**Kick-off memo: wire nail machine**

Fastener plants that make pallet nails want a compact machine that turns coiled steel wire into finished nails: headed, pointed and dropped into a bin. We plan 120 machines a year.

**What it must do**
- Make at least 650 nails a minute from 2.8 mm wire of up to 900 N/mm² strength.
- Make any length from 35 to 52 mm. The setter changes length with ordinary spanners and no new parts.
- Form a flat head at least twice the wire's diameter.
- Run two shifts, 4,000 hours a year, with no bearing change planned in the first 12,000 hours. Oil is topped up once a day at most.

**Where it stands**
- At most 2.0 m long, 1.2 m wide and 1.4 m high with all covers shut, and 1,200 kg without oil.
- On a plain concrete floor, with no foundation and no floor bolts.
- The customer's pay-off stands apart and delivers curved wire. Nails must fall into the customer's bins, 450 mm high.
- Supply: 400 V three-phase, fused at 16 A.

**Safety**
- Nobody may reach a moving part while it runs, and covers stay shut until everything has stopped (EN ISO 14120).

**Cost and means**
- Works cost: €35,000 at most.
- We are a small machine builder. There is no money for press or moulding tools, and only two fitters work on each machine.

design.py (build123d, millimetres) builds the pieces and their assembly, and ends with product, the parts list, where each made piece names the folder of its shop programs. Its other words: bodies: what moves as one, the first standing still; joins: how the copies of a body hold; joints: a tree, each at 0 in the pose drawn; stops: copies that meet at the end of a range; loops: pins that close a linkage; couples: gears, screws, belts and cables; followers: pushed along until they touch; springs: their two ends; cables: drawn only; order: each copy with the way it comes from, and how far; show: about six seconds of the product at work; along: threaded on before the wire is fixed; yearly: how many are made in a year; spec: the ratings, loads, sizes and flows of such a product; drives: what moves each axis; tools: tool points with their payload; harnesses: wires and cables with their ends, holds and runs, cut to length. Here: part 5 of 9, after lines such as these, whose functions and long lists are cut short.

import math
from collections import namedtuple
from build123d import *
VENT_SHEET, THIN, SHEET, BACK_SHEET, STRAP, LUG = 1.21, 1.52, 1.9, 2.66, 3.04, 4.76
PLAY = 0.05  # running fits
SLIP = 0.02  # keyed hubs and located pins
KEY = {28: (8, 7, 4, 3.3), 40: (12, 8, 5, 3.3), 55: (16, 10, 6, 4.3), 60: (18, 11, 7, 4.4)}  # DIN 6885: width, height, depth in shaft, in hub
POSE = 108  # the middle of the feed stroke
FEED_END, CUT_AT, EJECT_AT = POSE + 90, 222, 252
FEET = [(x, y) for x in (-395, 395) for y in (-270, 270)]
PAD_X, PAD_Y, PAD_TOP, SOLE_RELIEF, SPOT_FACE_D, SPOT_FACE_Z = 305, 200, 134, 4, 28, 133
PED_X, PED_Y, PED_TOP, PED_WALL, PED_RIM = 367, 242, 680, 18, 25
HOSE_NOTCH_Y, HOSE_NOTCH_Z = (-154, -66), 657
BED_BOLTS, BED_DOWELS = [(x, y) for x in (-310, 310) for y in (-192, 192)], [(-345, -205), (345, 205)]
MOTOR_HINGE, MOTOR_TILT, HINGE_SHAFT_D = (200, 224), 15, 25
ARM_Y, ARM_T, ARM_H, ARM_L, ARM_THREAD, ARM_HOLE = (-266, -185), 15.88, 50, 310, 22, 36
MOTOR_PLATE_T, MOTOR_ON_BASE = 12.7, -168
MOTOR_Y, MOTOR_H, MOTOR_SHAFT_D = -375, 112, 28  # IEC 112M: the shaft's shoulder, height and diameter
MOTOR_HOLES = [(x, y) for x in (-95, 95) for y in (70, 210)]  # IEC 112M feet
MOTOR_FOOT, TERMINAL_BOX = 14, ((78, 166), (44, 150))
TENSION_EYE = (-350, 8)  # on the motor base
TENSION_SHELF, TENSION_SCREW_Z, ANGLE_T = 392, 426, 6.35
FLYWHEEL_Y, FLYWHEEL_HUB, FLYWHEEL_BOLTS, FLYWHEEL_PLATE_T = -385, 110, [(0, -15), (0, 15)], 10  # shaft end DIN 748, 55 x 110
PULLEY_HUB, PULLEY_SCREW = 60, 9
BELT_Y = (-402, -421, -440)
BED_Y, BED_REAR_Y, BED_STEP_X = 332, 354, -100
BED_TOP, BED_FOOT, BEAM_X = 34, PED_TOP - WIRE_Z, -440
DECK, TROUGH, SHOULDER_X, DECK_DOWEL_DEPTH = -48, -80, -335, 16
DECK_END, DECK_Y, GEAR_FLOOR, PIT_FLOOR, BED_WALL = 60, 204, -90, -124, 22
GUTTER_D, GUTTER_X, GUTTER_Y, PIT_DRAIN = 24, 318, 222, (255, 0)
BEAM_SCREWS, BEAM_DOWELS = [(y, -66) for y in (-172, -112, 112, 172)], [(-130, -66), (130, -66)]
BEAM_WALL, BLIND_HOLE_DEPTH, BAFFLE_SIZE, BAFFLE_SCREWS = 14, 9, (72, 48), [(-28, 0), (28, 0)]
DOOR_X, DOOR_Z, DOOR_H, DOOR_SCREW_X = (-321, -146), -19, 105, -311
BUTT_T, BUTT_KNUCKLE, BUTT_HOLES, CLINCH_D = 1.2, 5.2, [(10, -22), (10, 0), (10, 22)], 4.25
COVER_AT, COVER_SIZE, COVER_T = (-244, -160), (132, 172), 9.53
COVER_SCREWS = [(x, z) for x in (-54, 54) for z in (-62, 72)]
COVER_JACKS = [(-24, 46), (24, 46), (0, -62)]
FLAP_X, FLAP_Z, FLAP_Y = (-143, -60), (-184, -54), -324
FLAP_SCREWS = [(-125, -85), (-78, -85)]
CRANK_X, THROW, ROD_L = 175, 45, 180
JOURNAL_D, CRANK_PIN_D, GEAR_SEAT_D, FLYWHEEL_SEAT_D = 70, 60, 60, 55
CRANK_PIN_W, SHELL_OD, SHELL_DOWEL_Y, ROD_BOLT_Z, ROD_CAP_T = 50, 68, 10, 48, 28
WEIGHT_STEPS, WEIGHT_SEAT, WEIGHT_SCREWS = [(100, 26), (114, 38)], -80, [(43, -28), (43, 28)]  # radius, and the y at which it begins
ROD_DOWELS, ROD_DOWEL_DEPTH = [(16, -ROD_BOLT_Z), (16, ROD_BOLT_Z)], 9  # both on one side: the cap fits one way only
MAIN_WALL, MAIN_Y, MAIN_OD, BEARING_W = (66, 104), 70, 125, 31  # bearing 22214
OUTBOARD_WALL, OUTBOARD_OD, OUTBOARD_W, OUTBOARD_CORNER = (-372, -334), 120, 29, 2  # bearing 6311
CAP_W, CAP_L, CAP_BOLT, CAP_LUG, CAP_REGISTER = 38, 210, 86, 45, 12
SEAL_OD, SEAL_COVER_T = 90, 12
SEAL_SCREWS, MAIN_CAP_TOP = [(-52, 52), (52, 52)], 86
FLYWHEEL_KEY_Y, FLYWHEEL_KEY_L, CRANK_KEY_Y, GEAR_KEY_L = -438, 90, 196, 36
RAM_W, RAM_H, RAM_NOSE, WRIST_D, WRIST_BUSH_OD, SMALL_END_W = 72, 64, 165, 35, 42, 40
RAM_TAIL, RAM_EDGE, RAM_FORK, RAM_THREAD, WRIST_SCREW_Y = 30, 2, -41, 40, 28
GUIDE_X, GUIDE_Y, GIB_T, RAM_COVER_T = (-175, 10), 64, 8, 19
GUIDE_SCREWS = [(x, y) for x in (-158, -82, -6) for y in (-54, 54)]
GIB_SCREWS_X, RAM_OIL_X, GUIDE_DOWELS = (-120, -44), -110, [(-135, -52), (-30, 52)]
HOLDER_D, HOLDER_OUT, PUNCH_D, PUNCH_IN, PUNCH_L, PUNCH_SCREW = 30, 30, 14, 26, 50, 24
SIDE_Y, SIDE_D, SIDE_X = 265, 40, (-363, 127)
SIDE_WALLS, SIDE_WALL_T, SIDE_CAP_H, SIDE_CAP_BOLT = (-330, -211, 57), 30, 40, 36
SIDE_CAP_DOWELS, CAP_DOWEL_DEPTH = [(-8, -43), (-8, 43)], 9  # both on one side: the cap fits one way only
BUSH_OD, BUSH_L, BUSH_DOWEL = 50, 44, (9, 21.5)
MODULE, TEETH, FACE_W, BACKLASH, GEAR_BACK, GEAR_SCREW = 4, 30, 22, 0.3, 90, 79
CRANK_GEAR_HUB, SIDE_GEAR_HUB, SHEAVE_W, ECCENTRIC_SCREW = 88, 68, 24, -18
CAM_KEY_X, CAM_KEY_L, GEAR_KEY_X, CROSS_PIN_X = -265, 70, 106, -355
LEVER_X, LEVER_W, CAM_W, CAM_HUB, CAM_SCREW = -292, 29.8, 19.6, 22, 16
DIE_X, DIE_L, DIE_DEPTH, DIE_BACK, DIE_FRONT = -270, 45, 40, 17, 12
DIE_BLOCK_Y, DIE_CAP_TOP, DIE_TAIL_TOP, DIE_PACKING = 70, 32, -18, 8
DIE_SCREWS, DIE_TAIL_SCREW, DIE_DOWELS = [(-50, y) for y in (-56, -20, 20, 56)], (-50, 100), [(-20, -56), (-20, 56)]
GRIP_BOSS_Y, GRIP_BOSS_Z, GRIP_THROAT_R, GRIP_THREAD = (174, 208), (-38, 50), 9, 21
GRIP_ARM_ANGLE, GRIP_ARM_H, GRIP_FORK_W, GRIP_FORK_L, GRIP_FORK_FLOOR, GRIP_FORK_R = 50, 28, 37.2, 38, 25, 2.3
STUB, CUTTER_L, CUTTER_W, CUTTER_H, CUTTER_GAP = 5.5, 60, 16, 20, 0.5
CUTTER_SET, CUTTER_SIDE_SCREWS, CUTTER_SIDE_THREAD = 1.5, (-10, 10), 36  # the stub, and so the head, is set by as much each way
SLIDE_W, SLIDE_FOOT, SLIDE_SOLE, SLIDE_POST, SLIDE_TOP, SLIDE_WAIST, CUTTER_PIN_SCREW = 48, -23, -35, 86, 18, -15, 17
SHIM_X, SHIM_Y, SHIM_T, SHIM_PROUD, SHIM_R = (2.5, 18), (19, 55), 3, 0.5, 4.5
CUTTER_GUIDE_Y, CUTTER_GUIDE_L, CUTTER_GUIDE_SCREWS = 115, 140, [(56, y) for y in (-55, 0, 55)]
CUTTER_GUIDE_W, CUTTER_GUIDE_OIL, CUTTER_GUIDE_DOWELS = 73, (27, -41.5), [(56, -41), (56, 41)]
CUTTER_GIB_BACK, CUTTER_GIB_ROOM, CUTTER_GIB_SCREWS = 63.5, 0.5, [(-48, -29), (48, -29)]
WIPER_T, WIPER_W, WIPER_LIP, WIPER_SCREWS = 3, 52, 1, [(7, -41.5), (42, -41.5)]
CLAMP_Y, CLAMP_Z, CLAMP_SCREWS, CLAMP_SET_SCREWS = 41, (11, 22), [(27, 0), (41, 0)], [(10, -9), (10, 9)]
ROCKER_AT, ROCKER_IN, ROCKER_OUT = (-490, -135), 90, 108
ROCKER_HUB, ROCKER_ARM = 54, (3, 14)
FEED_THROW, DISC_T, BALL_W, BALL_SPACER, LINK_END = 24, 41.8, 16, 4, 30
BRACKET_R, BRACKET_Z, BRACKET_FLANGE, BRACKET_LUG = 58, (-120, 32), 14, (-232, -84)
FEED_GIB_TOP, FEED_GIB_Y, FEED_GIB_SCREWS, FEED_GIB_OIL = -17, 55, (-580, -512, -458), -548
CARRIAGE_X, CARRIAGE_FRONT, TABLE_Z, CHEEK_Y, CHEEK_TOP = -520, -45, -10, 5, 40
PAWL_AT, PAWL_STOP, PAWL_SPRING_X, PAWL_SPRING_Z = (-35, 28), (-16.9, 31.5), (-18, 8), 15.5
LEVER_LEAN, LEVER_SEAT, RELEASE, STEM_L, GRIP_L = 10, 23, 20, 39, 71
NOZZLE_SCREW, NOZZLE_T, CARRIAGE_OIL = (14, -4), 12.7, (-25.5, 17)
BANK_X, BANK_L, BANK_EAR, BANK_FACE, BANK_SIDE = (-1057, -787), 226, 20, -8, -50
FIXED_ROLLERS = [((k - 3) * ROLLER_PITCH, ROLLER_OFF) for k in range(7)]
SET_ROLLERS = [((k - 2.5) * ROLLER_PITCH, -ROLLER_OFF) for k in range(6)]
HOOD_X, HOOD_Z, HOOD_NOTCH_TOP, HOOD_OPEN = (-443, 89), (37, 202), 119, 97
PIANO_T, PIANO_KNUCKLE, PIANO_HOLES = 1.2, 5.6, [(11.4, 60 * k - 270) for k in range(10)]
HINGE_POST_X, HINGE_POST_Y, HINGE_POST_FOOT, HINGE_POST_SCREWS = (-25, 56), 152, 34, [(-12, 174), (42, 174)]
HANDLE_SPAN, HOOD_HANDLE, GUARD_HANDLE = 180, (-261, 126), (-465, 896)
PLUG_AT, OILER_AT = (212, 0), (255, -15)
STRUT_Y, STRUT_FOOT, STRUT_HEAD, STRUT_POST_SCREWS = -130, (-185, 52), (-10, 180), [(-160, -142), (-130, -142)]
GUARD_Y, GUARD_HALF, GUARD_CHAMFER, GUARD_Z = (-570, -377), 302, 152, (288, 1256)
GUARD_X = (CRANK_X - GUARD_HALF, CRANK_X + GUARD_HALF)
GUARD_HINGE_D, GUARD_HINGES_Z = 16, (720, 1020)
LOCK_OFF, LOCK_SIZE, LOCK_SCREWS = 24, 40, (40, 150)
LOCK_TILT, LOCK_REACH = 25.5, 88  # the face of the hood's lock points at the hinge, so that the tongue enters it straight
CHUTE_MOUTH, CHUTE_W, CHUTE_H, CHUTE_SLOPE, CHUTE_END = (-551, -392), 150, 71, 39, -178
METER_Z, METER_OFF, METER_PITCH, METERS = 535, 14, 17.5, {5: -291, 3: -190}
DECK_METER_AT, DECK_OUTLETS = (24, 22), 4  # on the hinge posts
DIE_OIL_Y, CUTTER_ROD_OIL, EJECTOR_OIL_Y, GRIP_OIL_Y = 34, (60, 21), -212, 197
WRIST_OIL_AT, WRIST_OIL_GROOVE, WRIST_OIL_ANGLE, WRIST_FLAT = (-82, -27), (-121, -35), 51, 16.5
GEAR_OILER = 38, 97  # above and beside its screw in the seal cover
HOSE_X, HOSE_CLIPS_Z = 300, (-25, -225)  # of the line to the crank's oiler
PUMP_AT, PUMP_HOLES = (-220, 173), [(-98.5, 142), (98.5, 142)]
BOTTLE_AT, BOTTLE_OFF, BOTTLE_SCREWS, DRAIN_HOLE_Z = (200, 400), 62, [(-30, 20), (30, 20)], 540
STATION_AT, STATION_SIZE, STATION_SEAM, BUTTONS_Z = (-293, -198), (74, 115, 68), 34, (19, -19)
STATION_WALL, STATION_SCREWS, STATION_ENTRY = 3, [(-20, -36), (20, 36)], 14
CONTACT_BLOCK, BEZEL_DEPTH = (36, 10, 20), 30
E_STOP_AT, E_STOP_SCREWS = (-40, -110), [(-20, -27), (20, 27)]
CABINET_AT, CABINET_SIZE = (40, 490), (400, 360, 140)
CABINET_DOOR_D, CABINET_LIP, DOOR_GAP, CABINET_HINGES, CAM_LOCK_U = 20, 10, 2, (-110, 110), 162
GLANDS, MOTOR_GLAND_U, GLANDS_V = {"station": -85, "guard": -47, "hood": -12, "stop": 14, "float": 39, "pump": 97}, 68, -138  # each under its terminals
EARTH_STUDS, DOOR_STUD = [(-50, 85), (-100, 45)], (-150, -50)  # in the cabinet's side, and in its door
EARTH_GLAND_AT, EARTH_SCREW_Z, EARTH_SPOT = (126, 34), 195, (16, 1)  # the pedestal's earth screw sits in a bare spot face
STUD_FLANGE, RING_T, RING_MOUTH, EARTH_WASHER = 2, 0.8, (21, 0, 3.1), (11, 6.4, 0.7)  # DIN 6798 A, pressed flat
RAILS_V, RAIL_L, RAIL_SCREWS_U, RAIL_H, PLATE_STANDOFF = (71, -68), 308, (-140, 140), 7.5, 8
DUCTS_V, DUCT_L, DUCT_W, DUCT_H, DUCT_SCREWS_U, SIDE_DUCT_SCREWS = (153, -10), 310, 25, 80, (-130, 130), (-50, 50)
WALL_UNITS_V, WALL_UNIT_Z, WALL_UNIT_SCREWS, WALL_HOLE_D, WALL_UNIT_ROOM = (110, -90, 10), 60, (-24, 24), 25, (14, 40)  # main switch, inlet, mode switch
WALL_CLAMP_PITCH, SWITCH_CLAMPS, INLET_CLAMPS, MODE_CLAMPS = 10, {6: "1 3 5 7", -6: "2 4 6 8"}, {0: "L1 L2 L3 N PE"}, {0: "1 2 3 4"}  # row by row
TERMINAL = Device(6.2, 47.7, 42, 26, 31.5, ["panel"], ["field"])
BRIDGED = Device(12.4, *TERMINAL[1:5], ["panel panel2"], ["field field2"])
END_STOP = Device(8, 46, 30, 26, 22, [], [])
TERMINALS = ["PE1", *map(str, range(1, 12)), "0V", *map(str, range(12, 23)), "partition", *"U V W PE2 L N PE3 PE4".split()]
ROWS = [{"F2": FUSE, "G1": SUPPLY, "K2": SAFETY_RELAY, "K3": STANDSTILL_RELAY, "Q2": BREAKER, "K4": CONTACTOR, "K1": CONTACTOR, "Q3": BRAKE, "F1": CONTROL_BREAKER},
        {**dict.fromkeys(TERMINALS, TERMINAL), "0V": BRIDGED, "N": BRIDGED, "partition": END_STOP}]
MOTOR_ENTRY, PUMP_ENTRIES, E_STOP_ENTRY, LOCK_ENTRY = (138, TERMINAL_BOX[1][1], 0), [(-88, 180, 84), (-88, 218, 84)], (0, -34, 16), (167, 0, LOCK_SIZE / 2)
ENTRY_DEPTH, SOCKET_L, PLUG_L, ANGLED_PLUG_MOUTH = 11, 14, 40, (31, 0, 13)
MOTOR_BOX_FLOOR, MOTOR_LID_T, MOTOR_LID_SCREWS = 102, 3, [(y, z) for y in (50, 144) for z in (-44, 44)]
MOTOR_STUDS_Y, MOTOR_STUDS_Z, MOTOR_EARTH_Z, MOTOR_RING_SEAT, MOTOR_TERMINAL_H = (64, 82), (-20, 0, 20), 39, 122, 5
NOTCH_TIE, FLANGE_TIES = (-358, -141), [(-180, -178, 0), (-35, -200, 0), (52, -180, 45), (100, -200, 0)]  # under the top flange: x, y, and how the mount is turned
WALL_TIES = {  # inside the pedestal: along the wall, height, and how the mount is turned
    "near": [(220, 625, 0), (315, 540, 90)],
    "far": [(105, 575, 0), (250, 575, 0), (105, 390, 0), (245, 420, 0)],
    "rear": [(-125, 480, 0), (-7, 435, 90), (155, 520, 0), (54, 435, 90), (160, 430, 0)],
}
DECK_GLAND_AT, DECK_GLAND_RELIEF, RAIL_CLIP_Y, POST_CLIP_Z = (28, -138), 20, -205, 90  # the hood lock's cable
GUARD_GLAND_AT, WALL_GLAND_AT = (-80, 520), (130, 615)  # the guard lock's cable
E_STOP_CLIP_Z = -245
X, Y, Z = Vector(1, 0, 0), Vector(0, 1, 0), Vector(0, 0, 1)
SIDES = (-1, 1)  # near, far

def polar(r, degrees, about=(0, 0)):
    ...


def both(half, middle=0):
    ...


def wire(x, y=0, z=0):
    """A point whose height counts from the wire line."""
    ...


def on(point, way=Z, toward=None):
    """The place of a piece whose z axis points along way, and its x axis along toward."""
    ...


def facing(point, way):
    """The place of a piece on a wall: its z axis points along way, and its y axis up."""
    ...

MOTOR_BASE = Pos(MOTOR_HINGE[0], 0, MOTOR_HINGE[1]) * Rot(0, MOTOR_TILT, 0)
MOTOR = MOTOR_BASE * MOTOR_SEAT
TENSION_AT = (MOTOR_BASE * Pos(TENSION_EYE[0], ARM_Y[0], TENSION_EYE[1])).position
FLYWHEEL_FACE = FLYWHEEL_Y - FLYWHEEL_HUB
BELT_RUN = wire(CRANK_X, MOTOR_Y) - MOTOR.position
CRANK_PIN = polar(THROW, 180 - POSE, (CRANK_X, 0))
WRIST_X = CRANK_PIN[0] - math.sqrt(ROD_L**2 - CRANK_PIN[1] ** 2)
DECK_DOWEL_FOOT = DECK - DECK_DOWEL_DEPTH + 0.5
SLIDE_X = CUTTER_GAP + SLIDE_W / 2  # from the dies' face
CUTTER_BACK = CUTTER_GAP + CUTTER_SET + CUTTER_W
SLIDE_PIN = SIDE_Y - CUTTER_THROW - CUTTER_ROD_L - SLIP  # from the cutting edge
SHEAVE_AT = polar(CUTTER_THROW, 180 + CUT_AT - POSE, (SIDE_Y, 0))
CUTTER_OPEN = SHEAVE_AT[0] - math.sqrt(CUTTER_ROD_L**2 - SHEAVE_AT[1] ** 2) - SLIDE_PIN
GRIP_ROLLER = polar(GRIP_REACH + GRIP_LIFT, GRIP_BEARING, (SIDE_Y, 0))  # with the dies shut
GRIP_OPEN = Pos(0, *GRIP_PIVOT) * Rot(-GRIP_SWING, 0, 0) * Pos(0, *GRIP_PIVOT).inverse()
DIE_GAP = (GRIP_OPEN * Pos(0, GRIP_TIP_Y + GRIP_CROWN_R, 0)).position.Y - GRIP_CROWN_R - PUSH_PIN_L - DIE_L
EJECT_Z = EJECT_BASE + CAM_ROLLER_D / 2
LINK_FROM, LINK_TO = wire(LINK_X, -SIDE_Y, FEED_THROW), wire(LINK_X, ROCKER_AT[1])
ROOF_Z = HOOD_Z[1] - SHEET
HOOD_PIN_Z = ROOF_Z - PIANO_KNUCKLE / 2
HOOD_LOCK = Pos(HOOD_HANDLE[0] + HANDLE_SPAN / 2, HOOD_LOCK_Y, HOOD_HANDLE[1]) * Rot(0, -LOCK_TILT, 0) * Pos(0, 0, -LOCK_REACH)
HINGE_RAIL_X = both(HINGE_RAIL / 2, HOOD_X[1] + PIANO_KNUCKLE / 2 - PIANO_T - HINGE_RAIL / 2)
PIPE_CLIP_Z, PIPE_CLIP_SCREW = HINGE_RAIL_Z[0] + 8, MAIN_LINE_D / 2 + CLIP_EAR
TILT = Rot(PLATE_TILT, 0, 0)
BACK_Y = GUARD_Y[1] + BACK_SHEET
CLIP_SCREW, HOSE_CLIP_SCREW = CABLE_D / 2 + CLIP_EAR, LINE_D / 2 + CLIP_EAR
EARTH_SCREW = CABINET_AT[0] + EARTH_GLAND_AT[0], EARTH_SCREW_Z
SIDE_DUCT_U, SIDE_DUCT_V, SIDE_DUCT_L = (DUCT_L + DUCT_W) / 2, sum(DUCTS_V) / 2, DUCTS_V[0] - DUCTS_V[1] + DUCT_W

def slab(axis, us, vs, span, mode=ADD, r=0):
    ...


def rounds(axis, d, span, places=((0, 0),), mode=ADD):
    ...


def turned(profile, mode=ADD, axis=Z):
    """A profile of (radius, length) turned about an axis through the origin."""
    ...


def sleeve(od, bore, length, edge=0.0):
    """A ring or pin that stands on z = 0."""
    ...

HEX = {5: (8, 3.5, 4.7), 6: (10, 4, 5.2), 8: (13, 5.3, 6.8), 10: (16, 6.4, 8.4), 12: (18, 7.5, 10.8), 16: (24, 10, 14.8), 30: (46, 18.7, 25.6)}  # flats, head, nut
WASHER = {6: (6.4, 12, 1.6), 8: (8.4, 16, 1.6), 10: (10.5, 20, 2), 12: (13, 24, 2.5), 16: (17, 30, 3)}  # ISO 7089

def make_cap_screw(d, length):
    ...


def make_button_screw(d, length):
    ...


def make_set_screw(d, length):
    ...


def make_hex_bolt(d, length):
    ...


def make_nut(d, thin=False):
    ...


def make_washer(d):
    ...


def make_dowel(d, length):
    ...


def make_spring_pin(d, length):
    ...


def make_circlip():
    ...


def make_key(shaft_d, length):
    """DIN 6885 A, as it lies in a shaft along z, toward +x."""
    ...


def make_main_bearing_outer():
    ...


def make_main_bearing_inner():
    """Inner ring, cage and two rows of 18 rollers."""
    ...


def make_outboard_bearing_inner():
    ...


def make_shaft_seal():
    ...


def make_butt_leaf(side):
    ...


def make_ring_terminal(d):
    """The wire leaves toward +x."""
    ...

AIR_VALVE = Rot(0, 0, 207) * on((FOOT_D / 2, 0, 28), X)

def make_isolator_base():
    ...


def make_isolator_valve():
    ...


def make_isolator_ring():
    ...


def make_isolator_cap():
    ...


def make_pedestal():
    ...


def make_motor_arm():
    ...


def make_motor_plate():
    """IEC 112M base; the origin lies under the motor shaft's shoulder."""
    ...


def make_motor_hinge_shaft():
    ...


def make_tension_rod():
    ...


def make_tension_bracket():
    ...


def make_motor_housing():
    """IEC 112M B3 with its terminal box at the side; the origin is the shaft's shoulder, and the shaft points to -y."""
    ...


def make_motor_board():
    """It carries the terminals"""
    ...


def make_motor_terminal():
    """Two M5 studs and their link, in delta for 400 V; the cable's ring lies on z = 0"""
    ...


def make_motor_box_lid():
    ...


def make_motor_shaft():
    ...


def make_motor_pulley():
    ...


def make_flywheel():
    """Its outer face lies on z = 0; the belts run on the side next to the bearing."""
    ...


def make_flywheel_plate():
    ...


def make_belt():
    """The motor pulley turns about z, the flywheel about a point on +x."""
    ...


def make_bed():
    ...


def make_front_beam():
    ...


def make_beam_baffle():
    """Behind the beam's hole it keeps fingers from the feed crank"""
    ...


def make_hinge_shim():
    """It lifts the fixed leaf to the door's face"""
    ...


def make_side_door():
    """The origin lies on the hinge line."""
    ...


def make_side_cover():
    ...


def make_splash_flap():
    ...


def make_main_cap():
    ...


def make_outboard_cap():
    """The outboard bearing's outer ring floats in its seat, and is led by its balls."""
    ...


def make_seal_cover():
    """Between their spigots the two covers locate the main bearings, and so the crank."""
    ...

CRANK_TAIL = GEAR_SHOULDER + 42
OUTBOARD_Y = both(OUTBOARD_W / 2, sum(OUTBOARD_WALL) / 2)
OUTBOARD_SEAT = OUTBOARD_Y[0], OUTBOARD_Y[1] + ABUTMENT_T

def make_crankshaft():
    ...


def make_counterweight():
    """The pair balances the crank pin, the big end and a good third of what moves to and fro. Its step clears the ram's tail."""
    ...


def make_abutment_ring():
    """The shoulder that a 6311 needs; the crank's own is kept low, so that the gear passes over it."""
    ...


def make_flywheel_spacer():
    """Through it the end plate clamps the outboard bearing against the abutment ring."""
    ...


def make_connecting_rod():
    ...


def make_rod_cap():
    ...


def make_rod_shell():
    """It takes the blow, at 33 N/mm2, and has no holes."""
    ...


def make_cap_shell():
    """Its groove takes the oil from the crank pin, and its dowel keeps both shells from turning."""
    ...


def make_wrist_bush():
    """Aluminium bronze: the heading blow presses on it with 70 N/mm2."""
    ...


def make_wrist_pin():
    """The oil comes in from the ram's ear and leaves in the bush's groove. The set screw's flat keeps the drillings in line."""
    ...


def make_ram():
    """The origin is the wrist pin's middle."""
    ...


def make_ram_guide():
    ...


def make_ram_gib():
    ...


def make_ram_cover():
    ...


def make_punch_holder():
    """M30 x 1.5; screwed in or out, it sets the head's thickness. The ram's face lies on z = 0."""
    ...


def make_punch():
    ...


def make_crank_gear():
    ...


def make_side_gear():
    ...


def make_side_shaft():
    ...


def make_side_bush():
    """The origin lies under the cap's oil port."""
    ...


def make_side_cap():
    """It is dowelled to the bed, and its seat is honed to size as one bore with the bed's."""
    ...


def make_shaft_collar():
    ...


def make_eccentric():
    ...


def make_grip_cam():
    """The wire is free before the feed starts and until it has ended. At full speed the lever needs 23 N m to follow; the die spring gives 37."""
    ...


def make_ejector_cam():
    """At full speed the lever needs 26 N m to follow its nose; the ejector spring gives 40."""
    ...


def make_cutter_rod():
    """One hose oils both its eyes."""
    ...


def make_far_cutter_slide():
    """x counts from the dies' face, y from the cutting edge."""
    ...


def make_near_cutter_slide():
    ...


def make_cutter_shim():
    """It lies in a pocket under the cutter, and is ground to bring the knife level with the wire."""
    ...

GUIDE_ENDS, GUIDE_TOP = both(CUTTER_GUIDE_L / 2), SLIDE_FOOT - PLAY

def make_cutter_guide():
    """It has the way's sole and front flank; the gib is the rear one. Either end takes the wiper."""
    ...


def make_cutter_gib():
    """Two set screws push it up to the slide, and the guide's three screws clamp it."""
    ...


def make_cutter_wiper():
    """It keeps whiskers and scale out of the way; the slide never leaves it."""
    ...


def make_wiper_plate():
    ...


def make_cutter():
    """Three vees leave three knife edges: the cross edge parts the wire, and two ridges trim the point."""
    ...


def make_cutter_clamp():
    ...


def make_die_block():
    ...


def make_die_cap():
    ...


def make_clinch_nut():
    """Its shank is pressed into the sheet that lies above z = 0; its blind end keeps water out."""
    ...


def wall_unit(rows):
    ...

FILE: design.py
def make_main_switch_knob():
    with BuildPart() as knob:
        turned([(0, 46), (4, 46), (4, 60.05), (22, 60.05), (22, 66), (0, 66)])
        slab(Z, both(5), both(24), (66, 84), r=4)
    return knob.part


def make_supply_inlet():
    with BuildPart() as inlet:
        wall_unit(INLET_CLAMPS)
        turned([(26, 60), (28, 60), (28, 98), (26, 98)])
        rounds(Z, 5, (60, 90), [polar(13, 72 * k) for k in range(5)])
    return inlet.part


# ================================================================ places
BED = Pos(wire(0))
CRANK = Pos(wire(CRANK_X)) * Rot(0, POSE + 180, 0)
WEIGHTS = [CRANK * Rot(180, 0, 0), CRANK]
FLYWHEEL_PLATE, FLYWHEEL = (CRANK * on((0, FLYWHEEL_FACE, 0), s * Y) for s in SIDES)
PULLEY = MOTOR * on((0, 0, 0), -Y)
ROD = Pos(wire(CRANK_PIN[0], 0, CRANK_PIN[1])) * Rot(0, -math.degrees(math.asin(CRANK_PIN[1] / ROD_L)), 0)
HOLDER = on(wire(WRIST_X - RAM_NOSE), -X, Z)
CAPS_Y = (*both(sum(MAIN_WALL) / 2), sum(OUTBOARD_WALL) / 2)
MAIN_BEARINGS = [on(wire(CRANK_X, s * MAIN_Y), s * Y) for s in SIDES]
OUTBOARD_BEARING = on(wire(CRANK_X, OUTBOARD_SEAT[0]), Y)
SEAL_COVERS = [facing(wire(CRANK_X, s * MAIN_WALL[1]), s * Y) for s in SIDES]
CRANK_GEARS = [CRANK * on((0, s * SIDE_Y, 0), -s * Y) for s in SIDES]
SHAFTS = [Pos(wire(0, -SIDE_Y)) * Rot(POSE - CUT_AT, 0, 0), Pos(wire(0, SIDE_Y)) * Rot(180 + CUT_AT - POSE, 0, 0)]
SIDE_GEARS = [shaft * on((CRANK_X, 0, 0), -X) for shaft in SHAFTS]
SIDE_SEATS = [Pos(wire(x, s * SIDE_Y)) for s in SIDES for x in SIDE_WALLS]
CUTTER_X, CUTTER_PIN_Y = DIE_X + SLIDE_X, CUTTER_OPEN + SLIDE_PIN
SHEAVES = [wire(CUTTER_X, s * SHEAVE_AT[0], SHEAVE_AT[1]) for s in SIDES]
CUTTER_RODS = [on(at, -s * X, wire(CUTTER_X, s * CUTTER_PIN_Y) - at) for s, at in zip(SIDES, SHEAVES)]
SLIDES = {s: Pos(wire(DIE_X, s * CUTTER_OPEN)) for s in SIDES}
CUTTER_GUIDES = [Pos(wire(DIE_X, s * CUTTER_GUIDE_Y)) for s in SIDES]
WIPERS, WIPER_PLATES = ([guide * on((0, t / 2 - s * (GUIDE_ENDS[1] + under + t / 2), 0), -Y) for s, guide in zip(SIDES, CUTTER_GUIDES)] for under, t in ((0, WIPER_T), (WIPER_T, THIN)))
DIES, LEVERS, CARRIAGE, ROCKER = Pos(wire(DIE_X)), Pos(wire(LEVER_X)), Pos(wire(CARRIAGE_X)), Pos(wire(*ROCKER_AT))
GRIP_LEVER, BAFFLE = LEVERS * GRIP_OPEN, facing(wire(BEAM_X + BEAM_WALL, -SIDE_Y), X)
CAM_ROLLERS, FORK_WIDTHS = [on(wire(LEVER_X, -SIDE_Y, EJECT_Z), X), GRIP_LEVER * on((0, *GRIP_ROLLER), X)], (LEVER_W, GRIP_FORK_W)
DIE_SEATS = [DIES * Rot(180, 0, 0), DIES * Pos(0, DIE_GAP, 0)]
FEED_ROLLER = ROCKER * Pos(0, ROCKER_OUT, ROCKER_ARM[0])
LINK_WAY = (LINK_TO - LINK_FROM).normalized()
LINK = on(LINK_FROM + LINK_WAY * LINK_END, LINK_WAY)
BALLS = [on(LINK_FROM, -X, Z), on(LINK_TO)]
RELEASE_LEVER = CARRIAGE * Pos(PAWL_AT[0], 0, PAWL_AT[1]) * Rot(0, -LEVER_LEAN, 0) * Pos(0, 0, LEVER_SEAT)
BANKS = [Pos(wire(BANK_X[0])), Pos(wire(BANK_X[1])) * TILT * Rot(0, 0, 180) * TILT.inverse()]
ROLLERS = [bank * Pos(*place) for bank in BANKS for place in FIXED_ROLLERS + SET_ROLLERS]
ISOLATORS = [Pos(*foot) * Rot(0, 0, 180 * (foot != FEET[0])) for foot in FEET]
DOORS = [on(wire(DOOR_X[1], s * BED_Y, DOOR_Z), s * Y, -X) for s in SIDES]
SIDE_COVER = facing(wire(COVER_AT[0], -BED_Y, COVER_AT[1]), -Y)
HOOD_PIN = wire(HOOD_X[1], 0, HOOD_PIN_Z)
HOOD_LEAF, RAIL_LEAF = on(HOOD_PIN + PIANO_KNUCKLE / 2 * Z, -Z), on(HOOD_PIN + PIANO_KNUCKLE / 2 * X, -X, -Z)
STRUT_ENDS = [wire(x, STRUT_Y, z) for x, z in (STRUT_FOOT, STRUT_HEAD)]
STRUT_WAY = (STRUT_ENDS[1] - STRUT_ENDS[0]).normalized()
HANDLES = [on(wire(HOOD_HANDLE[0], -BED_Y, HOOD_HANDLE[1]), -Y), on((GUARD_X[0], *GUARD_HANDLE), -X, -Z)]
HANDLE_FEET = [handle * on((x, 0, -t), -Z, -Y) for handle, t in zip(HANDLES, (SHEET, THIN)) for x in both(HANDLE_SPAN / 2)]
TONGUES = [HANDLE_FEET[1] * Rot(0, 0, -LOCK_TILT), HANDLE_FEET[3]]
LOCKS = [BED * HOOD_LOCK, on((GUARD_X[0] + THIN + LOCK_OFF, GUARD_Y[1], GUARD_HANDLE[1] - HANDLE_SPAN / 2), -Y, -Z)]
GUARD_HINGES = [Pos(GUARD_X[1] + GUARD_HINGE_D / 2, GUARD_Y[1] - GUARD_HINGE_D / 2, z) for z in GUARD_HINGES_Z]
CHUTE_WAY = (Rot(0, -CHUTE_SLOPE, 0) * Pos(X)).position
CHUTE_LID = Pos(wire(CHUTE_MOUTH[0], 0, CHUTE_MOUTH[1] + CHUTE_H / CHUTE_WAY.X)) * Rot(0, -CHUTE_SLOPE, 0)
FRONT_METERS, REAR_METERS = ([facing((x, s * PED_Y, METER_Z), s * Y) for s in SIDES] for x in METERS.values())
PUMP = facing((PUMP_AT[0], PED_Y, PUMP_AT[1]), Y)
OILER, SWIVEL = on(wire(*OILER_AT, ROOF_Z)), CRANK * on((0, CRANK_TAIL, 0), Y)
HOSE_CLIPS = [on(wire(HOSE_X, BED_REAR_Y, z), Y, Z) for z in HOSE_CLIPS_Z]
FEED_PORTS = [on(wire(*ROCKER_AT, BRACKET_Z[1] + 3), Z, -X), *(on(wire(FEED_GIB_OIL, s * FEED_GIB_Y, FEED_GIB_TOP), Z, s * Y - X) for s in SIDES),
              CARRIAGE * on((*CARRIAGE_OIL, CHEEK_TOP), Z, Y)]
CAP_PORTS = [*(on(wire(x, s * SIDE_Y, SIDE_CAP_H), Z, -s * Y) for s in SIDES for x in SIDE_WALLS),
             *(on(wire(CRANK_X, y, MAIN_CAP_TOP), Z, -X) for y in CAPS_Y[:2]), *(on(wire(*at, RAM_H / 2 + RAM_COVER_T), Z, to) for at, to in (((RAM_OIL_X, 0), -Y), (WRIST_OIL_AT, X)))]
DIE_PORT = on(wire(LEVER_X, DIE_OIL_Y, DIE_CAP_TOP), Z, Y)
ROD_PORTS = [rod * on((*CUTTER_ROD_OIL, 0), Y) for rod in CUTTER_RODS]
LEVER_PORTS = [LEVERS * Pos(0, EJECTOR_OIL_Y, EJECT_Z + 14), GRIP_LEVER * Pos(0, GRIP_OIL_Y, GRIP_BOSS_Z[1])]
NOZZLE_BRACKETS = [cover * Pos(*screw, SEAL_COVER_T) for cover, screw in zip(SEAL_COVERS, SEAL_SCREWS)]
GEAR_PORTS = [bracket * on((0, *GEAR_OILER), Y, s * X) for s, bracket in zip(SIDES, NOZZLE_BRACKETS)]
DECK_METERS = [facing(wire(DECK_METER_AT[0], s * (HINGE_POST_Y + LUG), DECK_METER_AT[1]), s * Y) for s in SIDES]
PIPE_CLIP = facing(wire(HINGE_RAIL_X[0], 0, PIPE_CLIP_Z), -X)
METER_Y, METER_ENDS = PED_Y + METER_OFF, [x for count, middle in METERS.items() for x in both(count * METER_PITCH / 2 + 11, middle)]
GUIDE_PORTS = [guide * on((CUTTER_GUIDE_W, *CUTTER_GUIDE_OIL), X, Z) for guide in CUTTER_GUIDES]
STATION = facing(wire(-PED_X, *STATION_AT), -X)
BUTTONS = [STATION * Pos(0, z, STATION_SIZE[2]) for z in BUTTONS_Z]
CONTACTS_Z = [BUTTONS_Z[0], *both(CONTACT_BLOCK[1] / 2 + 0.5, BUTTONS_Z[1])]
CONTACTS = [STATION * Pos(0, z, STATION_SIZE[2] - BEZEL_DEPTH - CONTACT_BLOCK[2] / 2) for z in CONTACTS_Z]
STATION_GLAND = STATION * on((0, STATION_WALL - STATION_SIZE[1] / 2, STATION_ENTRY), Y)  # it stands inside the box
E_STOP = facing(wire(E_STOP_AT[0], BED_REAR_Y, E_STOP_AT[1]), Y)
CABINET = facing((PED_X, *CABINET_AT), X)
PANEL = CABINET * Pos(0, 0, THIN + PLATE_STANDOFF + BACK_SHEET)
ROW_ENDS = [both(sum(device.width for device in row.values()) / 2) for row in ROWS]
SEATS = {tag: Pos(start + sum(before.width for before in list(row.values())[:k]) + device.width / 2, v, RAIL_H)  # on the panel, side by side
         for row, (start, _), v in zip(ROWS, ROW_ENDS, RAILS_V) for k, (tag, device) in enumerate(row.items())}
TERMINAL_TAGS = {"Terminal": [tag for tag in TERMINALS if ROWS[1][tag] is TERMINAL and "PE" not in tag], "Earth terminal": [tag for tag in TERMINALS if "PE" in tag],
                 "Bridged terminal": [tag for tag in TERMINALS if ROWS[1][tag] is BRIDGED]}
PLAIN_TERMINALS, EARTH_TERMINALS, BRIDGED_TERMINALS = ([PANEL * SEATS[tag] for tag in tags] for tags in TERMINAL_TAGS.values())
END_STOPS = [*(PANEL * Pos(u + s * END_STOP.width / 2, v, RAIL_H) for ends, v in zip(ROW_ENDS, RAILS_V) for s, u in zip(SIDES, ends)), PANEL * SEATS["partition"]]
DUCTS, SIDE_DUCTS = [PANEL * Pos(0, v) for v in DUCTS_V], [PANEL * Pos(s * SIDE_DUCT_U, SIDE_DUCT_V) * Rot(0, 0, 90 * s) for s in SIDES]
CABINET_RIM = CABINET_SIZE[2] - CABINET_DOOR_D
DOOR_HINGES = [*(door * Pos(0, 0, SHEET) for door in DOORS), *(CABINET * on((-CABINET_SIZE[0] / 2, v, CABINET_RIM), -X, Z) for v in CABINET_HINGES)]

CAM_LOCK = CABINET * Pos(CAM_LOCK_U, 0, CABINET_SIZE[2])
MAIN_SWITCH, INLET, MODE_SWITCH = WALL_UNITS = [CABINET * on((CABINET_SIZE[0] / 2, v, WALL_UNIT_Z), X, Z) for v in WALL_UNITS_V]
GLAND_SEATS = {**{name: CABINET * Pos(u, GLANDS_V, THIN) for name, u in GLANDS.items()},  # their domes are tightened from inside the cabinet
               "box": STATION_GLAND, "guard back": on((GUARD_GLAND_AT[0], BACK_Y, GUARD_GLAND_AT[1]), Y), "deck": Pos(wire(*DECK_GLAND_AT, DECK)),
               "pump entry": PUMP * on(PUMP_ENTRIES[0], -X), "float entry": PUMP * on(PUMP_ENTRIES[1], -X), "wall": on((WALL_GLAND_AT[0], -PED_Y, WALL_GLAND_AT[1]), -Y)}
MOTOR_GLANDS = [CABINET * Pos(MOTOR_GLAND_U, GLANDS_V, THIN), MOTOR * on(MOTOR_ENTRY, Y)]
EARTH_GLAND = CABINET * on((EARTH_GLAND_AT[0], -CABINET_SIZE[1] / 2, EARTH_GLAND_AT[1]), -Y)
GLAND_NUTS = [seat * on((0, 0, -t), -Z)
              for seat, t in (*((GLAND_SEATS[name], THIN) for name in GLANDS), (STATION_GLAND, STATION_WALL), (GLAND_SEATS["guard back"], BACK_SHEET), (EARTH_GLAND, THIN))]
LOCK_SOCKETS, STOP_SOCKET = [lock * on(LOCK_ENTRY, X) for lock in LOCKS], E_STOP * on(E_STOP_ENTRY, -Y)
LOCK_PLUG = LOCKS[0] * on(LOCK_ENTRY, X, Y) * Pos(0, 0, SOCKET_L)
MOTOR_RINGS = [MOTOR * on((MOTOR_RING_SEAT, *at), X) for at in (*((MOTOR_STUDS_Y[1], z) for z in MOTOR_STUDS_Z), (MOTOR_STUDS_Y[0], MOTOR_EARTH_Z))]
SIDE_STUDS = [CABINET * on((THIN + STUD_FLANGE - CABINET_SIZE[0] / 2, *at), X, -Y) for at in EARTH_STUDS]
EARTH_POINTS = [SIDE_STUDS[0], CABINET * on((*DOOR_STUD, CABINET_SIZE[2] - THIN - STUD_FLANGE), -Z, -Y), SIDE_STUDS[1],
                on((PED_X - EARTH_SPOT[1] + WASHER[6][2], *EARTH_SCREW), X, Z)]  # one conductor on each
EARTH_WASHERS = [place * Pos(0, 0, RING_T) for place in EARTH_POINTS]
CABLE_CLIPS = {"rail": facing(wire(HINGE_RAIL_X[0], RAIL_CLIP_Y, PIPE_CLIP_Z + PIPE_CLIP_SCREW - CLIP_SCREW), -X),
               "post": on(wire(DECK_GLAND_AT[0], -HINGE_POST_Y, POST_CLIP_Z), Y, Z), "bed": on(wire(E_STOP_AT[0], BED_REAR_Y, E_STOP_CLIP_Z), Y, Z)}
INNER_WALLS = {"near": (Vector(0, PED_WALL - PED_Y), X), "far": (Vector(0, PED_Y - PED_WALL), X), "rear": (Vector(PED_X - PED_WALL, 0), Y)}
TIE_MOUNTS = {"notch": Pos(*NOTCH_TIE, HOSE_NOTCH_Z),
              **{f"flange {k}": on((x, y, PED_TOP - PED_RIM), -Z, -X) * Rot(0, 0, turn) for k, (x, y, turn) in enumerate(FLANGE_TIES, 1)},
              **{f"{wall} {k}": facing(middle + u * along + z * Z, -middle.normalized()) * Rot(0, 0, turn)
                 for wall, (middle, along) in INNER_WALLS.items() for k, (u, z, turn) in enumerate(WALL_TIES[wall], 1)}}
BOTTLE = facing((BOTTLE_AT[0], PED_Y, BOTTLE_AT[1]), Y)
DRAIN = on(wire(*PIT_DRAIN, PIT_FLOOR - 20), -Z)


def key_top(d):
    return d / 2 - KEY[d][2] + KEY[d][1]


def placed(part, places):
    return [place * part for place in places]


if __name__ == "__main__":
    assembly = Compound(children=[
        *placed(make_isolator_base(), ISOLATORS),  # Isolator base
        *placed(make_isolator_ring(), ISOLATORS),  # Isolator ring
        *placed(make_isolator_cap(), ISOLATORS),  # Isolator cap
        *placed(make_isolator_valve(), [isolator * AIR_VALVE for isolator in ISOLATORS]),  # Isolator valve
        Location() * make_pedestal(),  # Pedestal-1
        *placed(make_washer(12), [Pos(x, y, SPOT_FACE_Z) for x, y in FEET]),  # Isolator washer
        *placed(make_nut(12), [Pos(x, y, SPOT_FACE_Z + WASHER[12][2]) for x, y in FEET]),  # Isolator nut

        *placed(make_motor_arm(), [MOTOR_BASE * Pos(0, y, 0) for y in ARM_Y]),  # Motor arm
        MOTOR_BASE * Pos(MOTOR_ON_BASE, MOTOR_Y, ARM_H / 2) * make_motor_plate(),  # Motor plate-1
        MOTOR_BASE * on((0, ARM_Y[0] - 14, 0), Y) * make_motor_hinge_shaft(),  # Motor hinge shaft-1
        *placed(make_set_screw(8, 12), [MOTOR_BASE * Pos(0, y, (HINGE_SHAFT_D - PLAY) / 2 + 12) for y in ARM_Y]),  # Arm set screw
        Pos(TENSION_AT.X, -PED_Y, TENSION_SHELF) * make_tension_bracket(),  # Tension bracket-1
        on((TENSION_AT.X, -PED_Y - ANGLE_T, TENSION_SCREW_Z), -Y) * make_hex_bolt(10, 20),  # Tension bracket screw-1
        Pos(TENSION_AT) * make_tension_rod(),  # Tension rod-1
        *placed(make_nut(12), [Pos(TENSION_AT.X, ARM_Y[0], TENSION_SHELF + z) for z in (-HEX[12][2], ANGLE_T)]),  # Tension nut
        MOTOR_BASE * on((TENSION_EYE[0] - 11.5, ARM_Y[0], TENSION_EYE[1]), -X) * make_cap_screw(10, 70),  # Tension rod screw-1
        MOTOR_BASE * on((-ARM_L, ARM_Y[0], TENSION_EYE[1]), -X, Z) * make_nut(10),  # Tension rod nut-1
        MOTOR * make_motor_housing(),  # Motor housing-1
        MOTOR * make_motor_shaft(),  # Motor shaft-1
        MOTOR * make_motor_board(),  # Motor terminal board-1
        *placed(make_motor_terminal(), MOTOR_RINGS[:3]),  # Motor terminal
        *placed(make_ring_terminal(5), MOTOR_RINGS),  # Motor ring terminal
        *placed(make_nut(5), [ring * Pos(0, 0, RING_T) for ring in MOTOR_RINGS[:3]]),  # Motor terminal nut
        MOTOR_RINGS[3] * Pos(0, 0, RING_T) * make_cap_screw(5, 10),  # Motor earth screw-1
        MOTOR * make_motor_box_lid(),  # Terminal box lid-1
        *placed(make_button_screw(4, 12), [MOTOR * on((TERMINAL_BOX[0][1], *at), X) for at in MOTOR_LID_SCREWS]),  # Terminal box screw
        *placed(make_washer(10), [MOTOR * Pos(x, y, MOTOR_FOOT - MOTOR_H) for x, y in MOTOR_HOLES]),  # Motor washer
        *placed(make_hex_bolt(10, 30), [MOTOR * Pos(x, y, MOTOR_FOOT + WASHER[10][2] - MOTOR_H) for x, y in MOTOR_HOLES]),  # Motor bolt
        PULLEY * make_motor_pulley(),  # Motor pulley-1
        PULLEY * on((key_top(MOTOR_SHAFT_D) + 20, 0, PULLEY_SCREW), X) * make_set_screw(8, 20),  # Pulley screw-1
        FLYWHEEL * make_flywheel(),  # Flywheel-1
        FLYWHEEL_PLATE * make_flywheel_plate(),  # Flywheel plate-1
        *placed(make_hex_bolt(10, 30), [FLYWHEEL_PLATE * Pos(x, y, FLYWHEEL_PLATE_T) for x, y in FLYWHEEL_BOLTS]),  # Flywheel bolt
        *placed(make_belt(), [on((MOTOR.position.X, y, MOTOR.position.Z), Y, BELT_RUN) for y in BELT_Y]),  # Belt

        BED * make_bed(),  # Bed-1
        *placed(make_dowel(12, 30), [Pos(x, y, PED_TOP - 15) for x, y in BED_DOWELS]),  # Bed dowel
        BED * make_front_beam(),  # Front beam-1
        BAFFLE * make_beam_baffle(),  # Beam baffle-1
        *placed(make_button_screw(4, 8), [BAFFLE * Pos(u, v, SHEET) for u, v in BAFFLE_SCREWS]),  # Baffle screw
        *placed(make_dowel(10, 30), [on(wire(-PED_X - 15, y, z), X) for y, z in BEAM_DOWELS]),  # Beam dowel
        *placed(make_cap_screw(12, 80), [on(wire(BEAM_X + 13, y, z), -X) for y, z in BEAM_SCREWS]),  # Beam screw
        *placed(make_hinge_shim(), DOOR_HINGES[:2]),  # Hinge shim
        *placed(make_cap_screw(16, 50), [on((x, y, PED_TOP - PED_RIM), -Z) for x, y in BED_BOLTS]),  # Bed screw
        *placed(make_side_door(), DOORS),  # Side door
        *placed(make_butt_leaf(-1), DOOR_HINGES),  # Fixed hinge leaf
        *placed(make_butt_leaf(1), DOOR_HINGES),  # Door hinge leaf
        *placed(make_button_screw(3, 8), [hinge * Pos(-x, y, BUTT_T) for hinge in DOOR_HINGES for x, y in BUTT_HOLES]),  # Hinge screw
        *placed(make_clinch_nut(), [hinge * Pos(-x, y, -THIN) for hinge in DOOR_HINGES[2:] for x, y in BUTT_HOLES]),  # Clinch nut
        *placed(make_cap_screw(8, 12), [door * Pos(DOOR_X[1] - DOOR_SCREW_X, 0, SHEET) for door in DOORS]),  # Door screw
        SIDE_COVER * make_side_cover(),  # Side cover-1
        *placed(make_washer(12), [SIDE_COVER * Pos(x, y, COVER_T) for x, y in COVER_SCREWS]),  # Side cover washer
        *placed(make_cap_screw(12, 30), [SIDE_COVER * Pos(x, y, COVER_T + WASHER[12][2]) for x, y in COVER_SCREWS]),  # Side cover screw
        *placed(make_nut(12, thin=True), [SIDE_COVER * Pos(x, y, COVER_T) for x, y in COVER_JACKS]),  # Jack nut
        *placed(make_cap_screw(12, 16), [SIDE_COVER * Pos(x, y, 16) for x, y in COVER_JACKS[:2]]),  # Upper jack screw
        SIDE_COVER * Pos(*COVER_JACKS[2], 25) * make_cap_screw(12, 25),  # Lower jack screw-1
        Pos(wire(0, FLAP_Y)) * make_splash_flap(),  # Splash flap-1
        *placed(make_button_screw(5, 12), [on(wire(x, FLAP_Y - 5, z), -Y) for x, z in FLAP_SCREWS]),  # Flap screw

        CRANK * make_crankshaft(),  # Crankshaft-1
        *placed(make_counterweight(), WEIGHTS),  # Counterweight
        *placed(make_cap_screw(12, 50), [weight * on((WEIGHT_SEAT, y, z), -X) for weight in WEIGHTS for y, z in WEIGHT_SCREWS]),  # Counterweight screw
        CRANK * on((0, FLYWHEEL_Y, 0), Y) * make_flywheel_spacer(),  # Flywheel spacer-1
        CRANK * on((0, OUTBOARD_Y[1], 0), Y) * make_abutment_ring(),  # Abutment ring-1
        *placed(make_main_bearing_inner(), MAIN_BEARINGS),  # Main bearing inner
        *placed(make_main_bearing_outer(), MAIN_BEARINGS),  # Main bearing outer
        *placed(make_circlip(), [bearing * Pos(0, 0, BEARING_W + PLAY) for bearing in MAIN_BEARINGS]),  # Main bearing circlip
        OUTBOARD_BEARING * make_outboard_bearing_inner(),  # Outboard bearing inner-1
        OUTBOARD_BEARING * sleeve(OUTBOARD_OD, 76.4, OUTBOARD_W, 0.3),  # Outboard bearing outer-1
        *placed(make_seal_cover(), SEAL_COVERS),  # Seal cover
        *placed(make_shaft_seal(), [cover * on((0, 0, SEAL_COVER_T), -Z) for cover in SEAL_COVERS]),  # Shaft seal
        *placed(make_cap_screw(8, 25), [cover * Pos(*screw, SEAL_COVER_T) for cover, screw in zip(SEAL_COVERS, SEAL_SCREWS[::-1])]),  # Seal cover screw
        *placed(make_main_cap(), [on(wire(CRANK_X, y), Z, s * X) for s, y in zip(SIDES, CAPS_Y)]),  # Main cap
        Pos(wire(CRANK_X, CAPS_Y[2])) * make_outboard_cap(),  # Outboard cap-1
        *placed(make_cap_screw(16, 70), [Pos(wire(x, y, CAP_LUG)) for y in CAPS_Y for x in both(CAP_BOLT, CRANK_X)]),  # Main cap screw
        CRANK * on((0, FLYWHEEL_KEY_Y, 0), Y) * make_key(FLYWHEEL_SEAT_D, FLYWHEEL_KEY_L),  # Flywheel key-1
        *placed(make_key(GEAR_SEAT_D, GEAR_KEY_L), [CRANK * on((0, y, 0), Y) for y in both(CRANK_KEY_Y)]),  # Crank gear key
        *placed(make_crank_gear(), CRANK_GEARS),  # Crank gear
        *placed(make_set_screw(8, 10), [gear * on((key_top(GEAR_SEAT_D) + 10, 0, GEAR_SCREW), X) for gear in CRANK_GEARS]),  # Crank gear screw
        ROD * make_connecting_rod(),  # Connecting rod-1
        ROD * make_rod_cap(),  # Rod cap-1
        *placed(make_dowel(6, 16), [ROD * on((-8, y, z), X) for y, z in ROD_DOWELS]),  # Rod dowel
        ROD * Rot(0, 180, 0) * make_rod_shell(),  # Rod shell-1
        ROD * make_cap_shell(),  # Cap shell-1
        ROD * on((CRANK_PIN_D / 2 + 1, SHELL_DOWEL_Y, 0), X) * make_spring_pin(5, 14),  # Shell dowel-1
        *placed(make_cap_screw(12, 50), [ROD * on((ROD_CAP_T, 0, z), X) for z in both(ROD_BOLT_Z)]),  # Rod screw
        ROD * on((-ROD_L, -SMALL_END_W / 2, 0), Y, Z) * make_wrist_bush(),  # Wrist bush-1
        on(wire(WRIST_X, 1 - RAM_W / 2), Y) * make_wrist_pin(),  # Wrist pin-1
        on(wire(WRIST_X, 1 - RAM_W / 2), -Y) * make_set_screw(6, 6),  # Wrist pin plug-1
        on(wire(WRIST_X + WRIST_FLAT + 12, WRIST_SCREW_Y), X) * make_set_screw(8, 12),  # Wrist pin screw-1
        Pos(wire(WRIST_X)) * make_ram(),  # Ram-1
        HOLDER * make_punch_holder(),  # Punch holder-1
        HOLDER * make_nut(HOLDER_D, thin=True),  # Holder nut-1
        HOLDER * Pos(0, 0, HOLDER_OUT - PUNCH_IN) * make_punch(),  # Punch-1
        HOLDER * on(((PUNCH_D - SLIP) / 2 + 6, 0, PUNCH_SCREW), X) * make_set_screw(6, 6),  # Punch screw-1
        BED * make_ram_guide(),  # Ram guide-1
        *placed(make_dowel(10, 30), [Pos(wire(x, y, DECK_DOWEL_FOOT)) for x, y in GUIDE_DOWELS]),  # Ram guide dowel
        Pos(wire(0, RAM_W / 2)) * make_ram_gib(),  # Ram gib-1
        *placed(make_set_screw(8, 30), [on(wire(x, RAM_W / 2 + GIB_T - 2 + 30), Y) for x in GIB_SCREWS_X]),  # Ram gib screw
        *placed(make_nut(8), [on(wire(x, GUIDE_Y), Y) for x in GIB_SCREWS_X]),  # Ram gib nut
        Pos(wire(0, 0, RAM_H / 2)) * make_ram_cover(),  # Ram cover-1
        *placed(make_cap_screw(10, 120), [Pos(wire(x, y, RAM_H / 2 + RAM_COVER_T)) for x, y in GUIDE_SCREWS]),  # Ram cover screw

        *placed(make_side_shaft(), SHAFTS),  # Side shaft
        *placed(make_side_bush(), SIDE_SEATS),  # Side bush
        *placed(make_side_cap(), SIDE_SEATS),  # Side cap
        *placed(make_dowel(5, 16), [seat * Pos(x, y, -8) for seat in SIDE_SEATS for x, y in SIDE_CAP_DOWELS]),  # Side cap dowel
        *placed(make_spring_pin(5, 16), [seat * Pos(BUSH_DOWEL[0], 0, BUSH_DOWEL[1]) for seat in SIDE_SEATS]),  # Bush dowel
        *placed(make_cap_screw(10, 60), [seat * Pos(0, y, SIDE_CAP_H) for seat in SIDE_SEATS for y in both(SIDE_CAP_BOLT)]),  # Side cap screw
        *placed(make_key(SIDE_D, GEAR_KEY_L), [shaft * on((GEAR_KEY_X, 0, 0), X) for shaft in SHAFTS]),  # Side gear key
        *placed(make_side_gear(), SIDE_GEARS),  # Side gear
        *placed(make_set_screw(8, 10), [gear * on((key_top(SIDE_D) + 10, 0, GEAR_SCREW), X) for gear in SIDE_GEARS]),  # Side gear screw
        *placed(make_key(SIDE_D, CAM_KEY_L), [shaft * on((CAM_KEY_X, 0, 0), X) for shaft in SHAFTS]),  # Cam key
        *placed(make_eccentric(), [shaft * Pos(CUTTER_X, 0, 0) for shaft in SHAFTS]),  # Eccentric
        *placed(make_set_screw(6, 12), [shaft * on((CUTTER_X + ECCENTRIC_SCREW, key_top(SIDE_D) + 12, 0), Y) for shaft in SHAFTS]),  # Eccentric screw
        SHAFTS[0] * Pos(LEVER_X, 0, 0) * make_ejector_cam(),  # Ejector cam-1
        SHAFTS[1] * Pos(LEVER_X, 0, 0) * make_grip_cam(),  # Grip cam-1
        *placed(make_set_screw(6, 10), [shaft * on((LEVER_X + CAM_SCREW, key_top(SIDE_D) + 10, 0), Y) for shaft in SHAFTS]),  # Cam screw
        SHAFTS[1] * Pos(CROSS_PIN_X, 0, 0) * make_shaft_collar(),  # Shaft collar-1
        *placed(make_spring_pin(6, 60), [shaft * on((CROSS_PIN_X, -30, 0), Y) for shaft in SHAFTS]),  # Cross pin

        *placed(make_cutter_rod(), CUTTER_RODS),  # Cutter rod
        *placed(make_dowel(16, 45), [on(wire(CUTTER_X - 22.5, y), X) for y in both(CUTTER_PIN_Y)]),  # Cutter pin
        *placed(make_set_screw(6, 10), [Pos(wire(CUTTER_X + CUTTER_PIN_SCREW, y, SLIDE_TOP)) for y in both(CUTTER_PIN_Y)]),  # Cutter pin screw
        *placed(make_cutter_guide(), CUTTER_GUIDES),  # Cutter guide
        *placed(make_cutter_gib(), CUTTER_GUIDES),  # Cutter gib
        *placed(make_set_screw(6, 16), [guide * on((CUTTER_GIB_BACK + 16, y, z), X) for guide in CUTTER_GUIDES for y, z in CUTTER_GIB_SCREWS]),  # Cutter gib screw
        *placed(make_nut(6), [guide * on((CUTTER_GUIDE_W, y, z), X) for guide in CUTTER_GUIDES for y, z in CUTTER_GIB_SCREWS]),  # Cutter gib nut
        *placed(make_cutter_wiper(), WIPERS),  # Cutter wiper
        *placed(make_wiper_plate(), WIPER_PLATES),  # Wiper plate
        *placed(make_button_screw(4, 12), [plate * on((x, z, THIN * (s > 0)), s * Z) for s, plate in zip(SIDES, WIPER_PLATES) for x, z in WIPER_SCREWS]),  # Wiper screw
        *placed(make_cap_screw(8, 40), [guide * Pos(x, y, GUIDE_TOP) for guide in CUTTER_GUIDES for x, y in CUTTER_GUIDE_SCREWS]),  # Cutter guide screw
        *placed(make_dowel(6, 40), [guide * Pos(x, y, DECK_DOWEL_FOOT) for guide in CUTTER_GUIDES for x, y in CUTTER_GUIDE_DOWELS]),  # Cutter guide dowel
        SLIDES[-1] * make_near_cutter_slide(),  # Near cutter slide-1
        SLIDES[1] * make_far_cutter_slide(),  # Far cutter slide-1
        *placed(make_cutter_shim(), [SLIDES[s] * Pos(0, -sum(SHIM_Y) * (s < 0), -CUTTER_H / 2) for s in SIDES]),  # Cutter shim
        *placed(make_cutter(), [SLIDES[s] * on((0, 0, 0), s * Z) for s in SIDES]),  # Cutter
        *placed(make_cutter_clamp(), [SLIDES[s] * Pos(0, s * CLAMP_Y, 0) for s in SIDES]),  # Cutter clamp
        *placed(make_cap_screw(8, 25), [SLIDES[s] * Pos(x, s * CLAMP_Y + y, CLAMP_Z[1]) for s in SIDES for x, y in CLAMP_SCREWS]),  # Cutter clamp screw
        *placed(make_set_screw(8, 16), [SLIDES[s] * Pos(x, s * CLAMP_Y + y, CUTTER_H / 2 + 16) for s in SIDES for x, y in CLAMP_SET_SCREWS]),  # Cutter set screw
        *placed(make_set_screw(6, 10), [SLIDES[s] * on((CUTTER_BACK + 10, s * CLAMP_Y + y, 0), X) for s in SIDES for y in CUTTER_SIDE_SCREWS]),  # Cutter side screw
        *placed(make_set_screw(6, 6), [SLIDES[s] * on((CUTTER_BACK + 16, s * CLAMP_Y + y, 0), X) for s in SIDES for y in CUTTER_SIDE_SCREWS]),  # Cutter jam screw
        *placed(make_hex_bolt(8, 35), [SLIDES[s] * on((CUTTER_BACK - CUTTER_W / 2, s * (CUTTER_L + HEX[8][1]), 0), -s * Y) for s in SIDES]),  # Cutter backing bolt
        *placed(make_nut(8), [SLIDES[s] * on((CUTTER_BACK - CUTTER_W / 2, s * SLIDE_POST, 0), -s * Y) for s in SIDES]),  # Cutter backing nut
        DIES * make_die_block(),  # Die block-1
        *placed(make_dowel(10, 30), [DIES * Pos(x, y, DECK_DOWEL_FOOT) for x, y in DIE_DOWELS]),  # Die block dowel

        DIES * make_die_cap(),  # Die cap-1
